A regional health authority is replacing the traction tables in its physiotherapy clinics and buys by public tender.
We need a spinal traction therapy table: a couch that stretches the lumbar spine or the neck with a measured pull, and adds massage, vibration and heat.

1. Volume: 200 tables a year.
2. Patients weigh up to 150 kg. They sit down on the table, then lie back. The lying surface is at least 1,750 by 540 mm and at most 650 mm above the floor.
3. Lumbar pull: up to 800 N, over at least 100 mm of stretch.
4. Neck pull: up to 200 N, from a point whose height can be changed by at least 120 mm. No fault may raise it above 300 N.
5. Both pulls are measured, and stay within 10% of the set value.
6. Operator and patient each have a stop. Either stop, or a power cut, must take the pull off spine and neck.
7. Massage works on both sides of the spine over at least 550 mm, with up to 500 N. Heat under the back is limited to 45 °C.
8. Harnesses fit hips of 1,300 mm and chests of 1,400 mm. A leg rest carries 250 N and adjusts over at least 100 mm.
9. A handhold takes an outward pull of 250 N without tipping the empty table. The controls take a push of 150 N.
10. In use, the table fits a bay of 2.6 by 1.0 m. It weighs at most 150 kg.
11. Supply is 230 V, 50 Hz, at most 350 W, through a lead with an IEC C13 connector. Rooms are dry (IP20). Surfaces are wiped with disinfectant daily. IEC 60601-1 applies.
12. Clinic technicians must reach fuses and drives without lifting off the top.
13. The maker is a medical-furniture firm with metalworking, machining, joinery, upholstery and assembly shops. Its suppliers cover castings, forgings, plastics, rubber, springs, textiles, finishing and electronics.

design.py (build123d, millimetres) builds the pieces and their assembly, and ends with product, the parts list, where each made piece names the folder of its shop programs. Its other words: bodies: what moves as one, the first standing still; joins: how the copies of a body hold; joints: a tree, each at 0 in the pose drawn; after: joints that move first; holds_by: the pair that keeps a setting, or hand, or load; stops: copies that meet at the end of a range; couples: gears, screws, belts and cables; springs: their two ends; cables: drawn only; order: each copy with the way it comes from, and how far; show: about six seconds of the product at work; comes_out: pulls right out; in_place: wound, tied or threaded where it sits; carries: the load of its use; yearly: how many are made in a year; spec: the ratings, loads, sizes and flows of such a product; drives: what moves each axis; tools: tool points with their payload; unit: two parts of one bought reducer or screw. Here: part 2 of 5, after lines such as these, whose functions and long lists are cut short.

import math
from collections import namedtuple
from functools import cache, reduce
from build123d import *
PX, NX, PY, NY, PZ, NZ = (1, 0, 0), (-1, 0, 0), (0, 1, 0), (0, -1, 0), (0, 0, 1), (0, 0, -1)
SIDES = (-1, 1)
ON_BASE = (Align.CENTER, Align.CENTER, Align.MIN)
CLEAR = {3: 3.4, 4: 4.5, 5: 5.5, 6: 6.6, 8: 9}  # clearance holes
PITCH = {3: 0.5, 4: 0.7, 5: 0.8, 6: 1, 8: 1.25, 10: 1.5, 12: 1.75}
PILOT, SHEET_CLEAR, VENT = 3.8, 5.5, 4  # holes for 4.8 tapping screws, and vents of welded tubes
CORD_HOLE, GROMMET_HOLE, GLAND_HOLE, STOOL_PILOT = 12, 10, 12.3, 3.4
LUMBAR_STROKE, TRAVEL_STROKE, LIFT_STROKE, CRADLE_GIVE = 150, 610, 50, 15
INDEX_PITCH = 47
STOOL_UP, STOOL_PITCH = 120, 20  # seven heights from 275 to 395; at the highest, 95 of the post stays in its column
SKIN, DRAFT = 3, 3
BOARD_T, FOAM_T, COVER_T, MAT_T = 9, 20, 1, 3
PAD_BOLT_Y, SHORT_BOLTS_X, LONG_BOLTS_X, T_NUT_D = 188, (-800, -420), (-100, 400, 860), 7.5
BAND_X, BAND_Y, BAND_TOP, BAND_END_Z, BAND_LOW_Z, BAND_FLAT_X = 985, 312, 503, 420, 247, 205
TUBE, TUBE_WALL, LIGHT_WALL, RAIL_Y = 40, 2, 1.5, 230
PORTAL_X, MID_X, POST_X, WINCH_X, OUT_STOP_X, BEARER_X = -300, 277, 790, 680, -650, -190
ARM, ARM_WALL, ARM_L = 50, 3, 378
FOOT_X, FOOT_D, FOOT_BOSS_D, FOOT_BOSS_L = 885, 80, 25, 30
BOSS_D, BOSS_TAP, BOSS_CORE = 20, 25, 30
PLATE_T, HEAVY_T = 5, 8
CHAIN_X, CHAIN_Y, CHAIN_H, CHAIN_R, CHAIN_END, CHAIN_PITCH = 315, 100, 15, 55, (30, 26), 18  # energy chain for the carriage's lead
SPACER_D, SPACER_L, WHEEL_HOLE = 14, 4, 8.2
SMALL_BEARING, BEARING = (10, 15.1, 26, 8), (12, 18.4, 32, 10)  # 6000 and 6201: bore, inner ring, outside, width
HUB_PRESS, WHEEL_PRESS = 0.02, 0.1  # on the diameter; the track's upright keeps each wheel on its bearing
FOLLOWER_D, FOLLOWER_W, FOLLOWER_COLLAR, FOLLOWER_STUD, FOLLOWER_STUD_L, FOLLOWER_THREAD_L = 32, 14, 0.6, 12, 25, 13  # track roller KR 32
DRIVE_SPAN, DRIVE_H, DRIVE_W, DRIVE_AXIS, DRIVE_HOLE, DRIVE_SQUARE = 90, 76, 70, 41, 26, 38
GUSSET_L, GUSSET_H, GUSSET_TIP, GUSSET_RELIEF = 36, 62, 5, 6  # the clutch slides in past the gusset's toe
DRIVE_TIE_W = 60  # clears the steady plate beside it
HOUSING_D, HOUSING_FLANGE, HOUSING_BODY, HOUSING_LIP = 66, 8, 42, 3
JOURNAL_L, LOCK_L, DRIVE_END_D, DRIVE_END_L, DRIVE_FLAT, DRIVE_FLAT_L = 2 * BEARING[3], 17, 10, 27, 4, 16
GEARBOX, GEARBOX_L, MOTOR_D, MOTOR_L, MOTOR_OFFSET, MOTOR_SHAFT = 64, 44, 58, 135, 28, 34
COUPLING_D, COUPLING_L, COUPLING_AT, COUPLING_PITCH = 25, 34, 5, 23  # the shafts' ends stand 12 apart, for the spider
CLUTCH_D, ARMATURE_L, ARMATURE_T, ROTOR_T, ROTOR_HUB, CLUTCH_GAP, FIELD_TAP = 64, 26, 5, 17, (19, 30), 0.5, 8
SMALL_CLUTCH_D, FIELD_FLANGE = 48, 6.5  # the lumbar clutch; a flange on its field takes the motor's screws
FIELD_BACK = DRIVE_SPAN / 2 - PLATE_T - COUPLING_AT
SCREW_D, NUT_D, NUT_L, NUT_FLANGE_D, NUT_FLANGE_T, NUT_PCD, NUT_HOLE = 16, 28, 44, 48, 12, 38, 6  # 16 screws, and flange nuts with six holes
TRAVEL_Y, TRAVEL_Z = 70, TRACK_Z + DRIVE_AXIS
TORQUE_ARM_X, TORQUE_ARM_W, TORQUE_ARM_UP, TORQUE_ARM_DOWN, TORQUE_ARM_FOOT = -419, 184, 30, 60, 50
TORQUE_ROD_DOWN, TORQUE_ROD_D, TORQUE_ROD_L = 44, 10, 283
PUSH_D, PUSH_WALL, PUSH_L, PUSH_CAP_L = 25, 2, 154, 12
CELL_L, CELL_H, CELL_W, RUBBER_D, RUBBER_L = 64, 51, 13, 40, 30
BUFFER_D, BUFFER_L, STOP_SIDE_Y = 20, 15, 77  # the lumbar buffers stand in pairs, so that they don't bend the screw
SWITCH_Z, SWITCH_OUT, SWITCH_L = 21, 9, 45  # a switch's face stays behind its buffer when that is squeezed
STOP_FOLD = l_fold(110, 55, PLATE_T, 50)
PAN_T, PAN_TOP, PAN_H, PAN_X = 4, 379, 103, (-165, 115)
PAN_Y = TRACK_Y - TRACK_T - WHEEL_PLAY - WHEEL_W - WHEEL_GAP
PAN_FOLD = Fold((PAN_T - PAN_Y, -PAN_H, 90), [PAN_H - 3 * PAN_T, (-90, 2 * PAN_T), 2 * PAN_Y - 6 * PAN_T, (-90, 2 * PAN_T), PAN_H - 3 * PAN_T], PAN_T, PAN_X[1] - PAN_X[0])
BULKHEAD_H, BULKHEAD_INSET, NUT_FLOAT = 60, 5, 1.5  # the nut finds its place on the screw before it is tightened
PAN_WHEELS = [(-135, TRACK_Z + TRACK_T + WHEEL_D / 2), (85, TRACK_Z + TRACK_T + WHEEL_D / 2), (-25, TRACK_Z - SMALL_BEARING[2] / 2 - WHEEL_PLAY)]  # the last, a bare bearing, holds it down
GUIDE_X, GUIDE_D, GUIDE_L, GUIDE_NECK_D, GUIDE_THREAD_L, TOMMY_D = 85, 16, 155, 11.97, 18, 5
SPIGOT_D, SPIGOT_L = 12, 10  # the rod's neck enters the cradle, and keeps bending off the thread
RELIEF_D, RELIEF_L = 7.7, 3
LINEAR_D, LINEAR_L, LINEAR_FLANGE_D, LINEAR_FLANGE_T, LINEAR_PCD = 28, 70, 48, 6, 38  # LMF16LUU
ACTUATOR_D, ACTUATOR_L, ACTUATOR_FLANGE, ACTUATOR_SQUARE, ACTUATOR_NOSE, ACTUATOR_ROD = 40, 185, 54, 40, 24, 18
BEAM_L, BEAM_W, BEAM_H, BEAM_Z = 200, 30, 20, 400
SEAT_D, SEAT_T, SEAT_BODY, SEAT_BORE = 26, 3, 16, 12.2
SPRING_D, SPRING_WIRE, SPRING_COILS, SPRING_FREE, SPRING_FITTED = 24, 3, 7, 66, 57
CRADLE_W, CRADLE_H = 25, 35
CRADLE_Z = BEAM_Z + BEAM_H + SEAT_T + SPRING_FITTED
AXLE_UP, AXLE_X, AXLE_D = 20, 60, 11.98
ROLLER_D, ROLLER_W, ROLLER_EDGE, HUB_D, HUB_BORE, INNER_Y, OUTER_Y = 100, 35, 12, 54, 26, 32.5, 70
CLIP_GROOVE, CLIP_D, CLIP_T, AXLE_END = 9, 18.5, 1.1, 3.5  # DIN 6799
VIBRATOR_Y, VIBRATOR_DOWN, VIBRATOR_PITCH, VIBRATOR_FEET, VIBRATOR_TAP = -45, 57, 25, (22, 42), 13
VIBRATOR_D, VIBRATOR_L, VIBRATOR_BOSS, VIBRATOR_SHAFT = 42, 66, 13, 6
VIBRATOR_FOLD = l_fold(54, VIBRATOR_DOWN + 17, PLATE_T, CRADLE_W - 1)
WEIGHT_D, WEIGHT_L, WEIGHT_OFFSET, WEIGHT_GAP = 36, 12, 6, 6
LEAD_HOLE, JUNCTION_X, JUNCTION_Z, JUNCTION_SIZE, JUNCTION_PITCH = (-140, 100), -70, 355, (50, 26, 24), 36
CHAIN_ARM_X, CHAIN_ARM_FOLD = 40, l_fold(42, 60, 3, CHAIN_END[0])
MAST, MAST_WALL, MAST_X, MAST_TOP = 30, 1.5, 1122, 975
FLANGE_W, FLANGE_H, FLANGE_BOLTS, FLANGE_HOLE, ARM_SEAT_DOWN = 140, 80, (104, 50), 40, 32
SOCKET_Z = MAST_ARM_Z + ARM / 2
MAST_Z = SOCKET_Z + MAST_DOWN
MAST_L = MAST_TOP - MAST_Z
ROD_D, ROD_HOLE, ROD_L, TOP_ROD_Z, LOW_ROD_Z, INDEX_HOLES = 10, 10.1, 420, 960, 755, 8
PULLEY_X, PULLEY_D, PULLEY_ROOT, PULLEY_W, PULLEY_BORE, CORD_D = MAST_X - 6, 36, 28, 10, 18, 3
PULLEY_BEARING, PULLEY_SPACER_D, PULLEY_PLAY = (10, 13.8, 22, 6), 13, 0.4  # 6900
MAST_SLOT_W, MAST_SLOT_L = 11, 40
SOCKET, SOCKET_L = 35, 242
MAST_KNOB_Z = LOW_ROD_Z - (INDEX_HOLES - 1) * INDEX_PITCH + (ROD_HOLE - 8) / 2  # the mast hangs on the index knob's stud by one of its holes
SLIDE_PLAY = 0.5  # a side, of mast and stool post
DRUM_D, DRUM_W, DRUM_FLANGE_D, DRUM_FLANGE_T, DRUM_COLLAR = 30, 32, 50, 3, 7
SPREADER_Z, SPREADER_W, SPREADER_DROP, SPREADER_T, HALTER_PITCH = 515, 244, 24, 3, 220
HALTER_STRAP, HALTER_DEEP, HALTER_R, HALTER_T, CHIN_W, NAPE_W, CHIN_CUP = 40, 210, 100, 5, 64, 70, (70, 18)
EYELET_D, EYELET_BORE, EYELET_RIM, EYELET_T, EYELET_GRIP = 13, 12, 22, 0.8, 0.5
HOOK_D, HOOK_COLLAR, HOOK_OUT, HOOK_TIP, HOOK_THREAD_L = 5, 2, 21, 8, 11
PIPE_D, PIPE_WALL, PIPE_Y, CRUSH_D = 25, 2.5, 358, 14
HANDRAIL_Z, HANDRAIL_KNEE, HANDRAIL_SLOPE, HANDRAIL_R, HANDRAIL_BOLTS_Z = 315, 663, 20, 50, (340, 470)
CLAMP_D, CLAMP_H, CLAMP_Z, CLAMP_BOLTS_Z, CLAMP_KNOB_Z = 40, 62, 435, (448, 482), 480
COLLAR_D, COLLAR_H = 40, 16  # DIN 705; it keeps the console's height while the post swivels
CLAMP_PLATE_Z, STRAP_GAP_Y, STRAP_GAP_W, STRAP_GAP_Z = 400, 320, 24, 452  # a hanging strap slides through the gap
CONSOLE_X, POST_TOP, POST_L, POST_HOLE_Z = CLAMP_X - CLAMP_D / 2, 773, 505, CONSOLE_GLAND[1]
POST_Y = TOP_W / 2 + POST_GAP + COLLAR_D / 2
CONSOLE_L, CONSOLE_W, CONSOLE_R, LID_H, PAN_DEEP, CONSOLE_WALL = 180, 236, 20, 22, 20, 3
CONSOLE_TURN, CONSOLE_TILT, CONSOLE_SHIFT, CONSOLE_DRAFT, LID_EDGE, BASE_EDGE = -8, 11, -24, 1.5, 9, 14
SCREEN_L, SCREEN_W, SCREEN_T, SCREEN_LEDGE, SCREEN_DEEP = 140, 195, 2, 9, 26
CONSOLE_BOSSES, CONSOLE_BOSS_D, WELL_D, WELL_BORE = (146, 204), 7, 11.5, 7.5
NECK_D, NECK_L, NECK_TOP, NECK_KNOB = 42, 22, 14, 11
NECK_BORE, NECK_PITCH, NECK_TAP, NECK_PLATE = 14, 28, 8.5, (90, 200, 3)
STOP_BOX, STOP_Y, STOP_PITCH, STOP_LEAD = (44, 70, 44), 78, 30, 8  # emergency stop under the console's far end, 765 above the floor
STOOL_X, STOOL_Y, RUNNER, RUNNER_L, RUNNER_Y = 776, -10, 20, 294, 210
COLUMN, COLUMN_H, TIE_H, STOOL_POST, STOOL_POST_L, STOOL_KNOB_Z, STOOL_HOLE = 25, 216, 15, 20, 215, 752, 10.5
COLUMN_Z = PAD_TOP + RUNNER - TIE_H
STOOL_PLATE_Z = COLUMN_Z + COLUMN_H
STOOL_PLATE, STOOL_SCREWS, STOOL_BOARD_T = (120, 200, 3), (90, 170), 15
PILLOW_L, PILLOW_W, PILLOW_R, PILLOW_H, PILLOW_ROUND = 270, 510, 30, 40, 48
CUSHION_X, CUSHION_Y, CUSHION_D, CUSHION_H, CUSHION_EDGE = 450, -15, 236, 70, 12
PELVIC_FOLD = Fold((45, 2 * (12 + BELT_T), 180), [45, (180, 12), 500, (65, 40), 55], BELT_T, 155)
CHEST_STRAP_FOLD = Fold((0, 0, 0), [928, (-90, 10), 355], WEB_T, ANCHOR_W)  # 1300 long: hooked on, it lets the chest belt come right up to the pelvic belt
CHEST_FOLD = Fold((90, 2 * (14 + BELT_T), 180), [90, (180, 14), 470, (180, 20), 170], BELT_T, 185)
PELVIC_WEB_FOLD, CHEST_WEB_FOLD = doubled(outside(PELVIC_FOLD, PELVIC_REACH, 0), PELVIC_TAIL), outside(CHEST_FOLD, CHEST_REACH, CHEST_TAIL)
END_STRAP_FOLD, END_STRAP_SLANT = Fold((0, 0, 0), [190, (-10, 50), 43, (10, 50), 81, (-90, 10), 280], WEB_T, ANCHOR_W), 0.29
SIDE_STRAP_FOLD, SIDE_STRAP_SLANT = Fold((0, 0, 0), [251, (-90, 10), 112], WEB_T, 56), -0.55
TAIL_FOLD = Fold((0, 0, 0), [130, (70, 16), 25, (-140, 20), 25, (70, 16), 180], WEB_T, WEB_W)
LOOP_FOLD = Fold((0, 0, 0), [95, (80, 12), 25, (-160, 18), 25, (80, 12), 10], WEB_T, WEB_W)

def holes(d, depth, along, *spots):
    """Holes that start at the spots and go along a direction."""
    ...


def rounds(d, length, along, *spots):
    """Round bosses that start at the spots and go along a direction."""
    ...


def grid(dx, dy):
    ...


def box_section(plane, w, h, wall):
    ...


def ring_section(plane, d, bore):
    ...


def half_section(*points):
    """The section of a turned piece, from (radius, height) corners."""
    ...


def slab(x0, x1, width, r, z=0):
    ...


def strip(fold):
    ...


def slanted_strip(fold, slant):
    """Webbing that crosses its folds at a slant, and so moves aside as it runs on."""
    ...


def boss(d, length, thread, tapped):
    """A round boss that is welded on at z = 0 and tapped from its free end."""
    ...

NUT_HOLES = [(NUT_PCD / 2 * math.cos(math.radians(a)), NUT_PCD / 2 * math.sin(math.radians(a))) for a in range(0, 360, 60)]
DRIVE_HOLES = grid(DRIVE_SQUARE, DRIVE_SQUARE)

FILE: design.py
@cache
def make_drive_gusset():
    """Two of them brace the lumbar bracket's bearing leg, so that the screw's thrust doesn't close the clutch's air gap."""
    with BuildPart() as p:
        with BuildSketch():
            Polygon((GUSSET_RELIEF, 0), (GUSSET_L, 0), (GUSSET_L, GUSSET_TIP), (GUSSET_TIP, GUSSET_H), (0, GUSSET_H), (0, GUSSET_RELIEF), align=None)
        extrude(amount=PLATE_T)
    return p.part


def make_drive_tie():
    """It joins the free ends of the lumbar bracket's legs, so that they give way together and the clutch keeps its air gap."""
    with BuildPart() as p:
        Box(DRIVE_SPAN, DRIVE_TIE_W, PLATE_T, align=ON_BASE)
    return p.part


def make_steady_plate():
    with BuildPart() as p:
        with BuildSketch() as s:
            with Locations((0, DRIVE_H / 2 - DRIVE_AXIS)):
                Rectangle(DRIVE_W, DRIVE_H)
            fillet(s.vertices().group_by(Axis.Y)[-1], 10)
        extrude(amount=PLATE_T)
        holes(DRIVE_HOLE, PLATE_T, PZ, (0, 0))
        holes(5, PLATE_T, PZ, *DRIVE_HOLES)
    return p.part


@cache
def make_stop_bracket():
    with BuildPart() as p:
        add(strip(STOP_FOLD))
        holes(6, PLATE_T, PX, (0, 0, DRIVE_AXIS))
        holes(12, PLATE_T, PX, (0, 0, SWITCH_Z))
    return p.part


@cache
def make_housing():
    r, body, seat, top = HOUSING_D / 2, HOUSING_BODY / 2, BEARING[2] / 2, JOURNAL_L + HOUSING_LIP
    with BuildPart() as p:
        revolve(half_section((seat + 0.5, 0), (r - 0.5, 0), (r, 0.5), (r, HOUSING_FLANGE - 0.5), (r - 0.5, HOUSING_FLANGE), (body, HOUSING_FLANGE), (body, top - 1), (body - 1, top),
                             (DRIVE_HOLE / 2, top), (DRIVE_HOLE / 2, JOURNAL_L), (seat, JOURNAL_L), (seat, 0.5)))
        holes(CLEAR[5], HOUSING_FLANGE, PZ, *DRIVE_HOLES)
    return p.part


def drive_end():
    """The corners of a shaft's end, from its shoulder at z = 0: bearing journal, M12 x 1 for the lock nut, and the coupling's seat."""
    journal, end, thread_end = BEARING[0] / 2, DRIVE_END_D / 2, JOURNAL_L + LOCK_L
    tip = thread_end + DRIVE_END_L
    return [(journal, 0), (journal, thread_end - 1), (end, thread_end), (end, tip - 0.5), (end - 0.5, tip), (0, tip)]


def drive_flat():
    with BuildSketch(Plane.XY.offset(JOURNAL_L + LOCK_L + DRIVE_END_L)) as s:
        with Locations((0, DRIVE_FLAT)):
            Rectangle(DRIVE_END_D, DRIVE_END_D, align=(Align.CENTER, Align.MIN))
    return s.sketch


def make_drum():
    flange, barrel = DRUM_FLANGE_D / 2, DRUM_D / 2
    near = -DRUM_COLLAR - DRUM_FLANGE_T
    far = near - DRUM_W
    with BuildPart() as p:
        revolve(half_section((0, far - DRUM_FLANGE_T), (flange, far - DRUM_FLANGE_T), (flange, far), (barrel, far), (barrel, near), (flange, near), (flange, -DRUM_COLLAR),
                             (SCREW_D / 2, -DRUM_COLLAR), (SCREW_D / 2, 0), *drive_end()))
        extrude(drive_flat(), -DRIVE_FLAT_L, mode=Mode.SUBTRACT)
        holes(CORD_D + 1, DRUM_FLANGE_T, PZ, (0, barrel + CORD_D + 1, far - DRUM_FLANGE_T))  # the cord is knotted behind it
    return p.part


def make_torque_arm():
    side = [(TORQUE_ARM_FOOT / 2, -TORQUE_ARM_DOWN), (TORQUE_ARM_W / 2, -BUFFER_D), (TORQUE_ARM_W / 2, TORQUE_ARM_UP)]
    with BuildPart() as p:
        with BuildSketch() as s:
            Polygon(*side, *[(-x, y) for x, y in reversed(side)], align=None)
            fillet(s.vertices(), 5)
        extrude(amount=PLATE_T)
        holes(SCREW_D + 2, PLATE_T, PZ, (0, 0))
        holes(5, PLATE_T, PZ, *NUT_HOLES)
        holes(TORQUE_ROD_D + 1, PLATE_T, PZ, (0, -TORQUE_ROD_DOWN))
    return p.part


def make_push_tube():
    with BuildPart() as p:
        extrude(ring_section(Plane.XY, PUSH_D, PUSH_D - 2 * PUSH_WALL), PUSH_L)
    return p.part


def make_push_cap():
    return boss(PUSH_D, PUSH_CAP_L, 8, PUSH_CAP_L)


@cache
def make_pulley():
    r, half, root, groove = PULLEY_D / 2, PULLEY_W / 2, PULLEY_ROOT / 2, (CORD_D + 1) / 2
    seat, floor = (PULLEY_BEARING[2] - WHEEL_PRESS) / 2, -PULLEY_BEARING[3] / 2
    rim = [(r, half), (r, groove), (root, groove)]
    with BuildPart() as p:
        revolve(half_section((PULLEY_BORE / 2, -half), (PULLEY_BORE / 2, floor), (seat, floor), (seat, half - 0.5), (seat + 0.5, half), *rim, *[(x, -z) for x, z in reversed(rim)]))
    return p.part


def pulley_spacer(room):
    """Two of them centre a pulley's bearing between walls that are `room` apart."""
    with BuildPart() as p:
        extrude(ring_section(Plane.XY, PULLEY_SPACER_D, ROD_D + 0.2), (room - PULLEY_PLAY - PULLEY_BEARING[3]) / 2)
    return p.part


@cache
def make_head_spacer():
    return pulley_spacer(MAST - 2 * MAST_WALL)


@cache
def make_foot_spacer():
    return pulley_spacer(ARM - 2 * ARM_WALL)


# ======== Carriage, lift and rollers

LINEAR_HOLES = [(s * GUIDE_X + x, y) for s in SIDES for x, y in grid(LINEAR_PCD / math.sqrt(2), LINEAR_PCD / math.sqrt(2))]
ACTUATOR_HOLES = grid(ACTUATOR_SQUARE, ACTUATOR_SQUARE)
PAN_MIDDLE = sum(PAN_X) / 2


def make_pan():
    """X runs across the table here, and Y toward the console end."""
    def on_top(spots):
        return [(y, PAN_MIDDLE - x, 0) for x, y in spots]

    with BuildPart() as p:
        add(strip(PAN_FOLD))
        holes(LINEAR_D + 0.2, PAN_T, NZ, *on_top([(s * GUIDE_X, 0) for s in SIDES]))
        holes(ACTUATOR_NOSE + 0.3, PAN_T, NZ, *on_top([(0, 0)]))
        holes(CLEAR[5], PAN_T, NZ, *on_top(ACTUATOR_HOLES))
        holes(4, PAN_T, NZ, *on_top(LINEAR_HOLES))
        holes(GROMMET_HOLE, PAN_T, NZ, *on_top([LEAD_HOLE]))
        holes(CLEAR[4], PAN_T, NX, *[(PAN_Y, PAN_MIDDLE - JUNCTION_X - s * JUNCTION_PITCH / 2, JUNCTION_Z - PAN_TOP) for s in SIDES])
        holes(WHEEL_HOLE, 2 * PAN_Y, PX, *[(-PAN_Y, PAN_MIDDLE - x, z - PAN_TOP) for x, z in PAN_WHEELS])
    return p.part


@cache
def make_bulkhead():
    screw = (TRAVEL_Y, TRAVEL_Z - PAN_TOP + PAN_T)
    with BuildPart() as p:
        with BuildSketch() as s:
            Rectangle(2 * (PAN_Y - PAN_T), BULKHEAD_H, align=(Align.CENTER, Align.MAX))
            chamfer(s.vertices().group_by(Axis.Y)[-1], 8)
        extrude(amount=PLATE_T)
        holes(NUT_D + NUT_FLOAT, PLATE_T, PZ, screw)
        holes(5, PLATE_T, PZ, *[(screw[0] + x, screw[1] + y) for x, y in NUT_HOLES])
    return p.part


def make_chain_arm():
    with BuildPart() as p:
        add(strip(CHAIN_ARM_FOLD))
        holes(CLEAR[3], CHAIN_ARM_FOLD.t, PZ, *[(PAN_Y - PAN_T - CHAIN_Y + s * CHAIN_PITCH / 2, 0) for s in SIDES])
    return p.part


def make_lift_beam():
    with BuildPart() as p:
        Box(BEAM_L, BEAM_W, BEAM_H, align=ON_BASE)
        with Locations((0, 0, BEAM_H)):
            Hole(CLEAR[8] / 2)
            with Locations(*[(s * GUIDE_X, 0) for s in SIDES]):
                CounterSinkHole(SEAT_BODY / 2, SEAT_BODY / 2 + 0.5, counter_sink_angle=90)
    return p.part


@cache
def make_spring_seat():
    bore, body, neck, top = SEAT_BORE / 2, SEAT_BODY / 2 + 0.04, SEAT_BODY / 2, SEAT_T + SPRING_FITTED - CRADLE_GIVE
    with BuildPart() as p:
        revolve(half_section((bore, -BEAM_H), (body - 0.5, -BEAM_H), (body, 0.5 - BEAM_H), (body, 0), (SEAT_D / 2, 0), (SEAT_D / 2, SEAT_T), (neck, SEAT_T),
                             (neck, top - 0.5), (neck - 0.5, top), (bore, top)))
    return p.part


@cache
def make_cradle_spring():
    with BuildPart() as p:
        extrude(ring_section(Plane.XY, SPRING_D, SPRING_D - 2 * SPRING_WIRE), SPRING_FITTED)
    return p.part


GUIDE_SEAT = CRADLE_Z + SPIGOT_L - BEAM_Z


@cache
def make_guide_rod():
    r, neck, seat = GUIDE_D / 2, GUIDE_NECK_D / 2, GUIDE_SEAT
    with BuildPart() as p:
        revolve(half_section((0, -GUIDE_L), (r - 1, -GUIDE_L), (r, 1 - GUIDE_L), (r, -0.5), (r - 0.5, 0), (neck, 0), (neck, seat), (5, seat),
                             (5, seat + GUIDE_THREAD_L - 1), (4, seat + GUIDE_THREAD_L), (0, seat + GUIDE_THREAD_L)))
        extrude(ring_section(Plane.XY.offset(seat), GUIDE_D, RELIEF_D), RELIEF_L, mode=Mode.SUBTRACT)
        holes(TOMMY_D, GUIDE_D, PY, (0, -r, 2 * TOMMY_D - GUIDE_L))
    return p.part


def make_cradle():
    with BuildPart() as p:
        Box(BEAM_L, CRADLE_W, CRADLE_H, align=ON_BASE)
        with Locations(Plane.XZ.offset(CRADLE_W / 2)):
            with Locations(*[(i * AXLE_X, AXLE_UP) for i in (-1, 0, 1)]):
                CounterSinkHole(BEARING[0] / 2, BEARING[0] / 2 + 0.5, counter_sink_angle=90)
        holes(5, CRADLE_H - AXLE_UP, NZ, *[(i * AXLE_X, 0, CRADLE_H) for i in (-1, 0, 1)])
        holes(10, CRADLE_H, PZ, *[(s * GUIDE_X, 0) for s in SIDES])
        holes(SPIGOT_D, SPIGOT_L, PZ, *[(s * GUIDE_X, 0) for s in SIDES])
        holes(6, VIBRATOR_TAP, PZ, *[(x, 0) for x in VIBRATOR_FEET])
        holes(6 - PITCH[6], VIBRATOR_TAP + 3, PZ, *[(x, 0) for x in VIBRATOR_FEET])
    return p.part


def clip_grooves(roller_y):
    """The middles of an axle's four grooves."""
    return [s * (roller_y + k * (ROLLER_W + CLIP_T) / 2) for s in SIDES for k in SIDES]


def axle(roller_y):
    r, end = AXLE_D / 2, roller_y + ROLLER_W / 2 + AXLE_END
    with BuildPart() as p:
        revolve(half_section((0, -end), (r - 0.5, -end), (r, 0.5 - end), (r, end - 0.5), (r - 0.5, end), (0, end)))
        for z in clip_grooves(roller_y):
            extrude(ring_section(Plane.XY.offset(z), 2 * AXLE_D, CLIP_GROOVE), (CLIP_T + 0.1) / 2, both=True, mode=Mode.SUBTRACT)
    return p.part


@cache
def make_short_axle():
    return axle(INNER_Y)


def make_long_axle():
    return axle(OUTER_Y)


@cache
def make_hub():
    r, half, seat = HUB_D / 2, ROLLER_W / 2, (BEARING[2] - HUB_PRESS) / 2
    side = [(HUB_BORE / 2, half - BEARING[3]), (seat, half - BEARING[3]), (seat, half - 0.5), (seat + 0.5, half), (r, half)]
    with BuildPart() as p:
        revolve(half_section(*side, *[(x, -z) for x, z in reversed(side)]))
    return p.part


@cache
def make_tyre():
    with BuildPart() as p:
        extrude(ring_section(Plane.XY, ROLLER_D, HUB_D), ROLLER_W / 2, both=True)
        fillet(p.edges().filter_by(GeomType.CIRCLE).group_by(SortBy.RADIUS)[-1], ROLLER_EDGE)
    return p.part


def make_vibrator_bracket():
    """It hangs under the cradle, and its leg reaches aside between the lift beam and the rollers."""
    half, neck, y, end = VIBRATOR_FOLD.width / 2, 2 * PLATE_T, -VIBRATOR_Y, VIBRATOR_FOLD.start[1]
    near, far = y - VIBRATOR_D / 2, y + VIBRATOR_D / 2
    with BuildPart() as p:
        add(strip(VIBRATOR_FOLD))
        split(bisect_by=Plane.XY.offset(neck), keep=Keep.BOTTOM)
        with BuildSketch(Plane.YZ) as s:
            Polygon((-half, neck), (half, neck), (half, neck + 4), (far, VIBRATOR_DOWN - 15), (far, end), (near, end), (near, VIBRATOR_DOWN - 13), (-half, 2 * neck), align=None)
            fillet(s.vertices().filter_by(lambda v: v.Y > neck + 1), 4)
        extrude(amount=PLATE_T)
        holes(VIBRATOR_BOSS + 0.3, PLATE_T, PX, (0, y, VIBRATOR_DOWN))
        holes(CLEAR[3], PLATE_T, PX, *[(0, y + s * VIBRATOR_PITCH / 2, VIBRATOR_DOWN) for s in SIDES])
        holes(CLEAR[6], PLATE_T, PZ, *[(x + PLATE_T / 2, 0) for x in VIBRATOR_FEET])
    return p.part


def make_weight():
    with BuildPart() as p:
        extrude(ring_section(Plane.XY, WEIGHT_D, 0), WEIGHT_L)
        holes(VIBRATOR_SHAFT, WEIGHT_L, PZ, (0, WEIGHT_OFFSET))
        holes(4, WEIGHT_D / 2 - WEIGHT_OFFSET, NY, (0, WEIGHT_D / 2, WEIGHT_L / 2))
    return p.part


# ======== Mast, halter, rail and console


def flange(down, bolt_hole):
    with BuildPart() as p:
        with BuildSketch():
            with Locations((0, -down / 2)):
                RectangleRounded(FLANGE_W, FLANGE_H + down, 5)
        extrude(amount=HEAVY_T)
        holes(FLANGE_HOLE, HEAVY_T, PZ, (0, 0))
        holes(bolt_hole, HEAVY_T, PZ, *grid(*FLANGE_BOLTS))
    return p.part


def make_arm_seat():
    """It reaches down over the face of its cross tube, and is welded round that lap."""
    return flange(ARM_SEAT_DOWN, 8)


def make_arm_flange():
    return flange(0, CLEAR[8])


def make_mast_socket():
    """Two knobs press the mast into one of its corners."""
    with BuildPart() as p:
        extrude(box_section(Plane.XY, SOCKET, SOCKET, TUBE_WALL), SOCKET_L)
        holes(CLEAR[8], TUBE_WALL, PY, (-SLIDE_PLAY, -SOCKET / 2, MAST_KNOB_Z - SOCKET_Z))
        holes(CLEAR[8], TUBE_WALL, NX, (SOCKET / 2, SLIDE_PLAY, MAST_KNOB_Z - SOCKET_Z))
    return p.part


def make_mast():
    with BuildPart() as p:
        extrude(box_section(Plane.XY, MAST, MAST, MAST_WALL), MAST_L)
        holes(ROD_HOLE, MAST, PY, (PULLEY_X - MAST_X, -MAST / 2, TOP_ROD_Z - MAST_Z), (0, -MAST / 2, LOW_ROD_Z - MAST_Z))
        holes(ROD_HOLE, MAST_WALL, PY, *[(0, -MAST / 2, LOW_ROD_Z - i * INDEX_PITCH - MAST_Z) for i in range(1, INDEX_HOLES)])
        with BuildSketch(Plane.YZ.offset(-MAST / 2)):
            with Locations((0, MAST_L)):
                SlotOverall(2 * MAST_SLOT_L, MAST_SLOT_W, rotation=90)
        extrude(amount=MAST_WALL, mode=Mode.SUBTRACT)
    return p.part


@cache
def make_cross_rod():
    with BuildPart() as p:
        extrude(ring_section(Plane.XY, ROD_D, 0), ROD_L)
        chamfer(p.edges().filter_by(GeomType.CIRCLE), 1)
    return p.part


def make_spreader():
    half, ear = SPREADER_W / 2, 10
    with BuildPart() as p:
        with BuildSketch() as s:
            Polygon((-half, -SPREADER_DROP - ear), (half, -SPREADER_DROP - ear), (half, ear - SPREADER_DROP), (0, ear + 2), (-half, ear - SPREADER_DROP), align=None)
            fillet(s.vertices(), 5)
        extrude(amount=SPREADER_T)
        holes(CORD_D + 2, SPREADER_T, PZ, (0, 0))
        holes(CLEAR[5], SPREADER_T, PZ, *[(s * HALTER_PITCH / 2, -SPREADER_DROP) for s in SIDES])
    return p.part


def sling(pad):
    """A loop of quilted cloth with bound edges, from one eyelet to the other; it widens to `pad` at the bottom."""
    with BuildSketch() as s:
        RectangleRounded(HALTER_PITCH + HALTER_STRAP, 2 * HALTER_DEEP, HALTER_R)
        RectangleRounded(HALTER_PITCH - HALTER_STRAP, 2 * (HALTER_DEEP - pad), HALTER_R - HALTER_STRAP, mode=Mode.SUBTRACT)
        split(bisect_by=Plane.XZ, keep=Keep.TOP)
        with Locations(*[(k * HALTER_PITCH / 2, 0) for k in SIDES]):
            Circle(HALTER_STRAP / 2)
            Circle((EYELET_D - EYELET_GRIP) / 2, mode=Mode.SUBTRACT)
    return s.sketch


def make_halter():
    """The chin sling, with an opening that cups the chin. It is sewn to the nape sling from the eyelets down to the ears."""
    with BuildPart() as p:
        extrude(sling(CHIN_W), HALTER_T)
        with BuildSketch():
            with Locations((0, CHIN_W / 2 - HALTER_DEEP)):
                SlotOverall(*CHIN_CUP)
        extrude(amount=HALTER_T, mode=Mode.SUBTRACT)
    return p.part


def make_nape_sling():
    with BuildPart() as p:
        extrude(sling(NAPE_W), HALTER_T)
    return p.part


HANDRAIL_SPAN = MID_X - PORTAL_X
HANDRAIL_RISE = HANDRAIL_SPAN * math.tan(math.radians(HANDRAIL_SLOPE))
HANDRAIL_CORNERS = [(0, 0, 0), (0, 0, HANDRAIL_KNEE - HANDRAIL_Z), (HANDRAIL_SPAN, 0, HANDRAIL_KNEE - HANDRAIL_Z + HANDRAIL_RISE), (HANDRAIL_SPAN, 0, 0)]


def make_handrail():
    with BuildPart() as p:
        with BuildLine() as path:
            FilletPolyline(*HANDRAIL_CORNERS, radius=HANDRAIL_R)
        sweep(ring_section(Plane.XY, PIPE_D, PIPE_D - 2 * PIPE_WALL), path.line)
        holes(CRUSH_D, PIPE_D, PY, *[(x, -PIPE_D / 2, z - HANDRAIL_Z) for x in (0, HANDRAIL_SPAN) for z in HANDRAIL_BOLTS_Z])
    return p.part


RAIL_SPACER_L = PIPE_Y - PIPE_D / 2 - BAND_Y + SKIN


@cache
def make_rail_spacer():
    """Its thin end is welded through the rail, and takes the bolt's pull off the tube."""
    bore, r, thin, tip = CLEAR[8] / 2, BOSS_D / 2, CRUSH_D / 2 - 0.05, RAIL_SPACER_L + PIPE_D
    with BuildPart() as p:
        revolve(half_section((bore, 0), (r, 0), (r, RAIL_SPACER_L), (thin, RAIL_SPACER_L), (thin, tip), (bore, tip)))
    return p.part


def make_clamp_plate():
    with BuildPart() as p:
        with BuildSketch() as s:
            with Locations(((RAIL_Y - POST_Y) / 2, CLAMP_H)):
                Rectangle(POST_Y - RAIL_Y + CLAMP_D, CLAMP_Z + CLAMP_H - CLAMP_PLATE_Z, align=(Align.CENTER, Align.MAX))
            with Locations((RAIL_Y - STRAP_GAP_Y, STRAP_GAP_Z - CLAMP_Z)):
                Rectangle(STRAP_GAP_W, CLAMP_H, align=(Align.CENTER, Align.MIN), mode=Mode.SUBTRACT)
            fillet(s.vertices(), 6)
        extrude(amount=HEAVY_T)
        holes(CLEAR[8], HEAVY_T, PZ, *[(0, z - CLAMP_Z) for z in CLAMP_BOLTS_Z])
    return p.part


def make_clamp_sleeve():
    r, bore = CLAMP_D / 2, PIPE_D / 2 + 0.15
    with BuildPart() as p:
        revolve(half_section((bore, 0), (r - 0.5, 0), (r, 0.5), (r, CLAMP_H - 0.5), (r - 0.5, CLAMP_H), (bore + 0.5, CLAMP_H), (bore, CLAMP_H - 0.5)))
        holes(8, r, PX, (-r, 0, CLAMP_KNOB_Z - CLAMP_Z))
    return p.part


def make_post():
    with BuildPart() as p:
        extrude(ring_section(Plane.XY, PIPE_D, PIPE_D - 2 * PIPE_WALL), POST_L)
        holes(GROMMET_HOLE, PIPE_D / 2, NX, (PIPE_D / 2, 0, POST_HOLE_Z - POST_TOP + POST_L))  # the console's lead leaves here
    return p.part


NECK_FACE = Pos(0, 0, NECK_TOP) * Rot(0, CONSOLE_TILT, 0)
CONSOLE_FLOOR = -LID_H - PAN_DEEP
NECK_SCREWS = [(-CONSOLE_SHIFT, s * NECK_PITCH / 2) for s in SIDES]
STOP_SCREWS = [(-CONSOLE_SHIFT, STOP_Y + s * STOP_PITCH / 2) for s in SIDES]


def make_console_neck():
    r, bore, top = NECK_D / 2, PIPE_D / 2 + 0.1, 2 * NECK_TOP
    with BuildPart() as p:
        revolve(half_section((bore + 0.5, -NECK_L), (r, -NECK_L), (r, top), (NECK_BORE / 2, top), (NECK_BORE / 2, 0), (bore, 0), (bore, 0.5 - NECK_L)))
        split(bisect_by=Plane(NECK_FACE), keep=Keep.BOTTOM)
        holes(5, r, NX, (r, 0, -NECK_KNOB))
        with Locations(NECK_FACE):
            holes(4, NECK_TAP, NZ, *[(0, y, 0) for _, y in NECK_SCREWS])
            holes(4 - PITCH[4], NECK_TAP + 2.5, NZ, *[(0, y, 0) for _, y in NECK_SCREWS])
    return p.part


def make_neck_plate():
    """Bonded into the base, it spreads the load of a leaning hand, and of a blow on the emergency stop."""
    length, width, t = NECK_PLATE
    with BuildPart() as p:
        extrude(slab(-length / 2, length / 2, width, 10), t)
        holes(NECK_BORE, t, PZ, (0, 0))
        holes(STOP_LEAD, t, PZ, (0, STOP_Y))
        holes(CLEAR[4], t, PZ, *[(0, y) for _, y in NECK_SCREWS + STOP_SCREWS])
    return p.part


def console_half(depth, edge, inset):
    """One half of the case as a solid, from the joint: up for the lid, down for the base."""
    way = 1 if depth > 0 else -1
    with BuildPart() as p:
        outline = slab(inset - CONSOLE_L / 2, CONSOLE_L / 2 - inset, CONSOLE_W - 2 * inset, CONSOLE_R - inset, -LID_H)
        extrude(outline, abs(depth) - inset, dir=(0, 0, way), taper=CONSOLE_DRAFT)
        fillet(p.faces().sort_by(Axis.Z)[-1 if way > 0 else 0].edges(), edge - inset)
    return p.part


def pillars(d, start, end, draft=1):
    """Drafted rounds at the case's four screws; they are d across at the start, and widen to the end."""
    wide = d / 2 + abs(end - start) * math.tan(math.radians(draft))
    with BuildPart() as p:
        with Locations(*[(x, y, min(start, end)) for x, y in grid(*CONSOLE_BOSSES)]):
            Cone(*((d / 2, wide) if end > start else (wide, d / 2)), abs(end - start), align=ON_BASE)
    return p.part


def base_room():
    """The inside of the base, round the wells of its screws."""
    with BuildPart() as p:
        add(console_half(-PAN_DEEP, BASE_EDGE, CONSOLE_WALL))
        add(pillars(WELL_D, -LID_H, CONSOLE_FLOOR), mode=Mode.SUBTRACT)
    return p.part


def make_console_lid():
    with BuildPart() as p:
        add(console_half(LID_H, LID_EDGE, 0))
        add(console_half(LID_H, LID_EDGE, CONSOLE_WALL), mode=Mode.SUBTRACT)
        extrude(slab(-SCREEN_L / 2 - 3, SCREEN_L / 2 + 3, SCREEN_W + 6, 8), -SCREEN_T - CONSOLE_WALL)
        add(pillars(CONSOLE_BOSS_D, -LID_H, -2))
        extrude(slab(-SCREEN_L / 2 - 0.5, SCREEN_L / 2 + 0.5, SCREEN_W + 1, 5.5), -SCREEN_T, mode=Mode.SUBTRACT)
        extrude(slab(SCREEN_LEDGE - SCREEN_L / 2, SCREEN_L / 2 - SCREEN_LEDGE, SCREEN_W - 2 * SCREEN_LEDGE, 2), -LID_H, mode=Mode.SUBTRACT)
        add(pillars(2.5, -CONSOLE_WALL, -LID_H, 0.6), mode=Mode.SUBTRACT)
    return p.part


def make_console_base():
    with BuildPart() as p:
        add(console_half(-PAN_DEEP, BASE_EDGE, 0))
        add(base_room(), mode=Mode.SUBTRACT)
        add(pillars(WELL_BORE, -LID_H - CONSOLE_WALL, CONSOLE_FLOOR), mode=Mode.SUBTRACT)
        holes(4, CONSOLE_WALL, NZ, *[(x, y, -LID_H) for x, y in grid(*CONSOLE_BOSSES)])
        holes(NECK_BORE, CONSOLE_WALL, PZ, (-CONSOLE_SHIFT, 0, CONSOLE_FLOOR))
        holes(STOP_LEAD, CONSOLE_WALL, PZ, (-CONSOLE_SHIFT, STOP_Y, CONSOLE_FLOOR))
        holes(CLEAR[4], CONSOLE_WALL, PZ, *[(x, y, CONSOLE_FLOOR) for x, y in NECK_SCREWS + STOP_SCREWS])
    return p.part


# ======== Stool, cushion and harnesses


@cache
def make_runner():
    with BuildPart() as p:
        extrude(box_section(Plane.YZ, RUNNER, RUNNER, LIGHT_WALL), RUNNER_L / 2, both=True)
    return p.part


TIE_L = RUNNER_Y - RUNNER / 2 - COLUMN / 2


@cache
def make_stool_tie():
    with BuildPart() as p:
        extrude(box_section(Plane.YZ, COLUMN, TIE_H, LIGHT_WALL), TIE_L)
        holes(VENT, LIGHT_WALL, PZ, (TIE_L / 2, 0, -TIE_H / 2))
    return p.part


def make_stool_column():
    with BuildPart() as p:
        extrude(box_section(Plane.XY, COLUMN, COLUMN, TUBE_WALL), COLUMN_H)
        holes(CLEAR[8], TUBE_WALL, NY, (0, COLUMN / 2, STOOL_KNOB_Z - COLUMN_Z))
    return p.part


def make_stool_post():
    """It rests on the knob's stud by one of its holes, and the stud presses on the far wall."""
    knob_z = STOOL_KNOB_Z - (STOOL_HOLE - 8) / 2 - STOOL_PLATE_Z + STOOL_POST_L
    with BuildPart() as p:
        extrude(box_section(Plane.XY, STOOL_POST, STOOL_POST, LIGHT_WALL), STOOL_POST_L)
        holes(STOOL_HOLE, LIGHT_WALL, NY, *[(0, STOOL_POST / 2, knob_z - rise) for rise in range(0, STOOL_UP + 1, STOOL_PITCH)])
    return p.part


def make_stool_plate():
    length, width, t = STOOL_PLATE
    with BuildPart() as p:
        extrude(slab(-length / 2, length / 2, width, 10), t)
        holes(SHEET_CLEAR, t, PZ, *grid(*STOOL_SCREWS))
    return p.part


def pillow_outline(inset, z, r=None):
    return slab(inset - PILLOW_L / 2, PILLOW_L / 2 - inset, PILLOW_W - 2 * inset, r or PILLOW_R - inset, z)


def make_stool_board():
    with BuildPart() as p:
        extrude(pillow_outline(COVER_T, 0), STOOL_BOARD_T)
        holes(STOOL_PILOT, STOOL_BOARD_T, PZ, *grid(*STOOL_SCREWS))
    return p.part


def pillow(inset=0, sink=0):
    """The stool's dome, which starts at z = 0; a straight skirt reaches `sink` below it."""
    sections = []
    for angle in map(math.radians, range(0, 91, 10)):
        lean = math.atan2(PILLOW_ROUND * math.sin(angle), PILLOW_H * math.cos(angle))
        under = inset * math.cos(lean)
        sections.append(pillow_outline(PILLOW_ROUND * (1 - math.cos(angle)) + under, PILLOW_H * math.sin(angle) - inset * math.sin(lean), PILLOW_R - under))
    with BuildPart() as p:
        loft(sections)
        if sink:
            extrude(sections[0], -sink)
    return p.part


def make_stool_foam():
    return pillow(COVER_T)


def make_stool_cover():
    with BuildPart() as p:
        add(pillow(0, STOOL_BOARD_T))
        add(pillow(COVER_T, STOOL_BOARD_T + 1), mode=Mode.SUBTRACT)
    return p.part


def puck(inset=0, sink=0):
    with BuildPart() as p:
        extrude(ring_section(Plane.XY.offset(-sink), CUSHION_D - 2 * inset, 0), CUSHION_H - COVER_T - inset + sink)
        fillet(p.edges().filter_by(GeomType.CIRCLE).sort_by(Axis.Z)[-1], CUSHION_EDGE - inset)
    return p.part


def make_cushion_foam():
    return puck(COVER_T)


def make_cushion_cover():
    with BuildPart() as p:
        add(puck())
        add(puck(COVER_T, 1), mode=Mode.SUBTRACT)
    return p.part


def make_cushion_bottom():
    with BuildPart() as p:
        extrude(ring_section(Plane.XY, CUSHION_D, 0), COVER_T)
    return p.part


def make_pelvic_belt():
    return strip(PELVIC_FOLD)


@cache
def make_pelvic_webbing():
    return strip(PELVIC_WEB_FOLD)


@cache
def make_end_strap():
    return slanted_strip(END_STRAP_FOLD, END_STRAP_SLANT)


def make_side_strap():
    return slanted_strip(SIDE_STRAP_FOLD, SIDE_STRAP_SLANT)


def make_tail_strap():
    return strip(TAIL_FOLD)


def make_chest_belt():
    return strip(CHEST_FOLD)


@cache
def make_chest_webbing():
    return strip(CHEST_WEB_FOLD)


@cache
def make_chest_strap():
    return strip(CHEST_STRAP_FOLD)


@cache
def make_loop_strap():
    return strip(LOOP_FOLD)


# ======== Standard parts and bought units


def hexagon(across_flats, z=0):
    with BuildSketch(Plane.XY.offset(z)) as s:
        RegularPolygon(across_flats / 2, 6, major_radius=False)
    return s.sketch


def shank(d, length):
    lead = min(0.6, 0.12 * d)
    return [(0, -length), (d / 2 - lead, -length), (d / 2, lead - length), (d / 2, 0)]

@cache
def cap_screw(d, length):
    head, key = {3: (5.5, 2.5), 4: (7, 3), 5: (8.5, 4), 6: (10, 5), 8: (13, 6)}[d]
    with BuildPart() as p:
        revolve(half_section(*shank(d, length), (head / 2, 0), (head / 2, 0.9 * d), (head / 2 - 0.1 * d, d), (0, d)))
        extrude(hexagon(key, d), -0.55 * d, mode=Mode.SUBTRACT)
    return p.part


@cache
def button_screw(d, length):
    head, high, key = {4: (7.6, 2.2, 2.5), 8: (14, 4.4, 5)}[d]
    with BuildPart() as p:
        revolve(half_section(*shank(d, length), (head / 2, 0), (head / 2, 0.15 * high), (0.45 * head, 0.4 * high), (0.22 * head, high), (0, high)))
        extrude(hexagon(key, high), -0.6 * high, mode=Mode.SUBTRACT)
    return p.part


@cache
def tapping_screw(d, length):
    head, high = 1.9 * d, 0.83 * d
    with BuildPart() as p:
        revolve(half_section((0, -length), (0.1 * d, -length), (d / 2, 0.8 * d - length), (d / 2, 0), (head / 2, 0), (head / 2, 0.58 * high), (head / 3, high), (0, high)))
        with Locations((0, 0, high)):
            Box(d, 0.2 * d, high, mode=Mode.SUBTRACT)
            Box(0.2 * d, d, high, mode=Mode.SUBTRACT)
    return p.part


@cache
def set_screw(d, length):
    with BuildPart() as p:
        revolve(half_section(*shank(d, length), (0, 0)))
        extrude(hexagon(d / 2), -0.35 * length, mode=Mode.SUBTRACT)
    return p.part


@cache
def shoulder_screw():
    """ISO 7379, 10 x 12 with M8; the shoulder seats at z = 0."""
    with BuildPart() as p:
        revolve(half_section(*shank(8, 13), (4.99, 0), (4.99, 12), (7.5, 12), (8, 12.5), (8, 18.5), (7.5, 19), (0, 19)))
        extrude(hexagon(5, 19), -4, mode=Mode.SUBTRACT)
    return p.part


@cache
def nut(d, thin=False):
    flats, high = {3: (5.5, 2.4), 5: (8, 4.7), 8: (13, 6.8), 10: (16, 8.4), 12: (18, 6 if thin else 10.8)}[d]
    r, edge = flats / 2, 0.062 * flats
    with BuildPart() as p:
        extrude(hexagon(flats), high)
        revolve(half_section((d / 2, 0), (r, 0), (1.16 * r, edge), (1.16 * r, high - edge), (r, high), (d / 2, high)), mode=Mode.INTERSECT)
    return p.part


@cache
def locking_nut(d):
    low, high, collar, top = {5: (4.7, 6.2, 7.5, 6.4), 8: (6.8, 9.2, 12.2, 10.4), 12: (10.8, 14.4, 16.9, 14.4)}[d]
    with BuildPart() as p:
        add(nut(d))
        revolve(half_section((d / 2, low), (collar / 2, low), (top / 2, high), (d / 2, high)))
    return p.part


@cache
def ring(d, bore, height, z=0):
    with BuildPart() as p:
        extrude(ring_section(Plane.XY.offset(z), d, bore), height)
    return p.part


def inner_ring(size):
    return ring(size[1], size[0], size[3])


def outer_ring(size):
    return ring(size[2], size[1] + 0.4, size[3])


@cache
def make_follower():
    """The outer ring of a track roller, whose stud seats at z = 0."""
    r, top = FOLLOWER_D / 2, FOLLOWER_COLLAR + FOLLOWER_W
    with BuildPart() as p:
        revolve(half_section((12.55, FOLLOWER_COLLAR), (r - 0.6, FOLLOWER_COLLAR), (r, FOLLOWER_COLLAR + 0.6), (r, top - 0.6), (r - 0.6, top), (12.55, top)))
    return p.part


@cache
def make_follower_stud():
    top = 2 * FOLLOWER_COLLAR + FOLLOWER_W
    with BuildPart() as p:
        revolve(half_section(*shank(FOLLOWER_STUD, FOLLOWER_STUD_L), (12.5, 0), (12.5, top), (0, top)))
        extrude(hexagon(6, top), -5, mode=Mode.SUBTRACT)
    return p.part


@cache
def make_bonding_nut():
    with BuildPart() as p:
        revolve(half_section((2, 0), (8, 0), (8, 1.2), (3.5, 1.2), (3.5, 5), (2, 5)))
    return p.part


def make_collar():
    with BuildPart() as p:
        extrude(ring_section(Plane.XY, COLLAR_D, PIPE_D + 0.1), COLLAR_H)
        chamfer(p.edges().filter_by(GeomType.CIRCLE), 0.5)
        holes(8, COLLAR_D / 2, NX, (COLLAR_D / 2, 0, COLLAR_H / 2))
    return p.part


@cache
def make_halter_hook():
    """Its collar seats at z = 0; an eyelet lifts off over its tip."""
    with BuildPart() as p:
        revolve(half_section(*shank(HOOK_D, HOOK_THREAD_L), (HOOK_D, 0), (HOOK_D, HOOK_COLLAR), (0, HOOK_COLLAR)))
        with BuildLine() as path:
            FilletPolyline((0, 0, HOOK_COLLAR), (0, 0, HOOK_OUT), (0, HOOK_TIP, HOOK_OUT), radius=3)
        sweep(ring_section(Plane.XY.offset(HOOK_COLLAR), HOOK_D, 0), path.line)
    return p.part


@cache
def make_eyelet():
    """Its barrel is rolled over the washer."""
    bore, r, top = EYELET_BORE / 2, EYELET_D / 2, 2 * (EYELET_T + HALTER_T)
    with BuildPart() as p:
        revolve(half_section((bore, 0), (EYELET_RIM / 2, 0), (EYELET_RIM / 2, EYELET_T), (r, EYELET_T), (r, top), (bore, top)))
    return p.part


@cache
def make_chain_end():
    with BuildPart() as p:
        Box(*CHAIN_END, CHAIN_H, align=ON_BASE)
        holes(8.5, CHAIN_END[0], PX, (-CHAIN_END[0] / 2, 0, CHAIN_H / 2))
        holes(3, 9, PZ, *[(0, s * CHAIN_PITCH / 2) for s in SIDES])
    return p.part


@cache
def make_e_clip():
    with BuildPart() as p:
        with BuildSketch():
            Circle(CLIP_D / 2)
            Circle(CLIP_GROOVE / 2, mode=Mode.SUBTRACT)
            Polygon((0, -0.42 * CLIP_GROOVE), (CLIP_D, -0.42 * CLIP_GROOVE), (CLIP_D, 0.42 * CLIP_GROOVE), (0, 0.42 * CLIP_GROOVE), align=None, mode=Mode.SUBTRACT)
        extrude(amount=CLIP_T)
    return p.part


@cache
def make_t_nut():
    with BuildPart() as p:
        revolve(half_section((3, 1.2), (3, -8.5), (T_NUT_D / 2, -8.5), (T_NUT_D / 2, 0), (9.5, 0), (9.5, 1.2)))
    return p.part


@cache
def make_foot():
    with BuildPart() as p:
        revolve(half_section((0, 0), (FOOT_D / 2, 0), (FOOT_D / 2, 12), (FOOT_D / 2 - 6, 19), (12, 24), (6, 24), (6, 84), (5, 85), (0, 85)))
        extrude(hexagon(14, 24), 8)
    return p.part


@cache
def make_eye_bolt():
    with BuildPart() as p:
        revolve(half_section(*shank(8, 15), (9, 0), (9, 9), (5, 13), (0, 13)))
        with Locations(Plane.XZ):
            with Locations((0, 25)):
                Torus(14, 4)
    return p.part


@cache
def tube_cap(size, wall):
    with BuildPart() as p:
        extrude(slab(-size / 2, size / 2, size, 2 * wall), 3)
        extrude(slab(wall - size / 2, size / 2 - wall, size - 2 * wall, wall), -10)
        extrude(slab(wall + 2 - size / 2, size / 2 - wall - 2, size - 2 * wall - 4, 1), -10, mode=Mode.SUBTRACT)
    return p.part


@cache
def make_pipe_cap():
    r, plug = PIPE_D / 2, PIPE_D / 2 - PIPE_WALL + 0.2  # its ribs press in the bore
    with BuildPart() as p:
        revolve(half_section((0, 3), (r - 2, 3), (r, 1), (r, 0), (plug, 0), (plug, -9), (plug - 1, -10), (plug - 2, -10), (plug - 2, 0), (0, 0)))
    return p.part


@cache
def knob(d, thread, stem):
    """A lobed knob; the tip of its stud is at z = 0."""
    with BuildPart() as p:
        revolve(half_section((0, 0), (thread / 2 - 0.6, 0), (thread / 2, 0.6), (thread / 2, stem), (0.25 * d, stem), (0.25 * d, stem + 0.2 * d),
                             (d / 2, stem + 0.25 * d), (d / 2, stem + 0.45 * d), (0.42 * d, stem + d / 2), (0, stem + d / 2)))
        with Locations((0, 0, stem)):
            with PolarLocations(0.58 * d, 5):
                Cylinder(0.18 * d, d, align=ON_BASE, mode=Mode.SUBTRACT)
    return p.part


@cache
def make_gear_motor():
    """Worm gear motor: its face is at z = 0, its shaft points to -Z, and the motor lies along -X."""
    axis = (GEARBOX / 2, MOTOR_OFFSET, GEARBOX_L / 2)
    can = (-GEARBOX / 2 - 6, MOTOR_OFFSET, GEARBOX_L / 2)
    with BuildPart() as p:
        extrude(slab(-GEARBOX / 2, GEARBOX / 2, GEARBOX, 10), GEARBOX_L)
        rounds(24, GEARBOX + 6, NX, axis)
        rounds(MOTOR_D, MOTOR_L - 20, NX, can)
        rounds(MOTOR_D - 14, MOTOR_L, NX, can)
        rounds(DRIVE_HOLE - 0.4, 3, NZ, (0, 0, 0))
        holes(DRIVE_END_D + 0.1, GEARBOX_L - 5, PZ, (0, 0, -3))
        holes(CLEAR[5], GEARBOX_L, PZ, *DRIVE_HOLES)
    return p.part


@cache
def motor_shaft(d, out, inside, flat):
    with BuildPart() as p:
        revolve(half_section(*shank(d, out)[:3], (d / 2, inside), (0, inside)))
        with Locations((0, flat, -out)):
            Box(d, d, DRIVE_FLAT_L, align=(Align.CENTER, Align.MIN, Align.MIN), mode=Mode.SUBTRACT)
    return p.part


def make_coupling():
    r, bore, half = COUPLING_D / 2, DRIVE_END_D / 2, COUPLING_L / 2
    with BuildPart() as p:
        revolve(half_section((bore, -half), (r, -half), (r, -5), (r - 1, -5), (r - 1, 5), (r, 5), (r, half), (bore, half), (bore, 5), (3, 5), (3, -5), (bore, -5)))
        holes(4, r, NY, *[(0, r, s * COUPLING_PITCH / 2) for s in SIDES])
    return p.part


@cache
def make_clutch_armature(d):
    """It turns with the driven shaft. The clutch is drawn pulled in, with its friction faces at z = 0."""
    r, hub, bore = d / 2, COUPLING_D / 2, DRIVE_END_D / 2
    with BuildPart() as p:
        revolve(half_section((bore, -ARMATURE_L), (hub, -ARMATURE_L), (hub, -ARMATURE_T), (r, -ARMATURE_T), (r, 0), (bore, 0)))
        holes(4, hub, NY, (0, hub, -COUPLING_PITCH / 2))
    return p.part


@cache
def make_clutch_rotor(d):
    r, (hub, length), bore = d / 2, ROTOR_HUB, DRIVE_END_D / 2
    with BuildPart() as p:
        revolve(half_section((bore, 0), (r, 0), (r, ROTOR_T), (hub / 2, ROTOR_T), (hub / 2, length), (bore, length)))
        holes(4, r, NY, (0, r, COUPLING_PITCH / 2))
    return p.part


@cache
def make_clutch_field(d):
    start, bore = ROTOR_T + CLUTCH_GAP, ROTOR_HUB[0] + 2 * CLUTCH_GAP
    with BuildPart() as p:
        extrude(ring_section(Plane.XY.offset(start), d, bore), FIELD_BACK - start)
        if d < CLUTCH_D:
            extrude(ring_section(Plane.XY.offset(FIELD_BACK - FIELD_FLANGE), CLUTCH_D, bore), FIELD_FLANGE)
        holes(5, FIELD_TAP, NZ, *[(x, y, FIELD_BACK) for x, y in DRIVE_HOLES])
    return p.part


def lead_screw(thread, far_journal):
    r = SCREW_D / 2
    far = [(0, -thread - far_journal), (BEARING[0] / 2 - 0.5, -thread - far_journal), (BEARING[0] / 2, 0.5 - thread - far_journal), (BEARING[0] / 2, -thread)] if far_journal else [(0, -thread)]
    with BuildPart() as p:
        revolve(half_section(*far, (r - 1, -thread), (r, 1 - thread), (r, 0), *drive_end()))
        extrude(drive_flat(), -DRIVE_FLAT_L, mode=Mode.SUBTRACT)
    return p.part


@cache
def make_flange_nut():
    """Its body points to +Z from the flange, which stands on z = 0."""
    bore = SCREW_D / 2 + 0.05
    with BuildPart() as p:
        revolve(half_section((bore, 0), (NUT_FLANGE_D / 2, 0), (NUT_FLANGE_D / 2, NUT_FLANGE_T), (NUT_D / 2, NUT_FLANGE_T), (NUT_D / 2, NUT_L), (bore, NUT_L)))
        holes(NUT_HOLE, NUT_FLANGE_T, PZ, *NUT_HOLES)
    return p.part


def make_load_cell():
    with BuildPart() as p:
        Box(CELL_W, CELL_H, CELL_L, align=ON_BASE)
        with Locations((0, 6, 16), (0, -6, CELL_L - 16)):
            Box(CELL_W, CELL_H - 12, 5, mode=Mode.SUBTRACT)
        holes(18, CELL_W, PX, (-CELL_W / 2, 0, CELL_L / 2))
        holes(8, 13.5, PZ, (0, 0, 0))
        holes(8, 13.5, NZ, (0, 0, CELL_L))
    return p.part


def make_rubber_spring():
    r = RUBBER_D / 2
    with BuildPart() as p:
        revolve(half_section(*shank(8, 10), (r, 0), (r, 3), (r - 2, RUBBER_L / 2), (r, RUBBER_L - 3), (r, RUBBER_L), (4, RUBBER_L), (4, RUBBER_L + 18), (0, RUBBER_L + 18)))
    return p.part


@cache
def make_buffer():
    with BuildPart() as p:
        revolve(half_section(*shank(6, 10), (BUFFER_D / 2, 0), (BUFFER_D / 2, BUFFER_L - 2), (BUFFER_D / 2 - 2, BUFFER_L), (0, BUFFER_L)))
    return p.part


@cache
def make_linear_bearing():
    bore = GUIDE_D / 2 + 0.02
    with BuildPart() as p:
        revolve(half_section((bore, LINEAR_FLANGE_T), (bore, LINEAR_FLANGE_T - LINEAR_L), (LINEAR_D / 2, LINEAR_FLANGE_T - LINEAR_L), (LINEAR_D / 2, 0),
                             (LINEAR_FLANGE_D / 2, 0), (LINEAR_FLANGE_D / 2, LINEAR_FLANGE_T)))
        holes(CLEAR[4], LINEAR_FLANGE_T, PZ, *grid(LINEAR_PCD / math.sqrt(2), LINEAR_PCD / math.sqrt(2)))
    return p.part


ACTUATOR_IN = 95  # how far the rod reaches into its case


def make_actuator():
    with BuildPart() as p:
        extrude(slab(-ACTUATOR_FLANGE / 2, ACTUATOR_FLANGE / 2, ACTUATOR_FLANGE, 6), -8)
        rounds(ACTUATOR_D, ACTUATOR_L, NZ, (0, 0, 0))
        rounds(ACTUATOR_NOSE, 12, PZ, (0, 0, 0))
        holes(ACTUATOR_ROD + 0.1, ACTUATOR_IN + 12, NZ, (0, 0, 12))
        holes(5, 8, NZ, *ACTUATOR_HOLES)
    return p.part


def make_actuator_rod():
    with BuildPart() as p:
        rounds(ACTUATOR_ROD, BEAM_Z - PAN_TOP + PAN_T + ACTUATOR_IN, NZ, (0, 0, 0))
        holes(8, 20, NZ, (0, 0, 0))
    return p.part


def make_vibrator_motor():
    with BuildPart() as p:
        rounds(VIBRATOR_D, VIBRATOR_L, PZ, (0, 0, 0))
        rounds(VIBRATOR_BOSS, 4, NZ, (0, 0, 0))
        holes(VIBRATOR_SHAFT + 0.1, VIBRATOR_L - 2, PZ, (0, 0, -4))
        holes(3, 7, PZ, *[(s * VIBRATOR_PITCH / 2, 0) for s in SIDES])
    return p.part
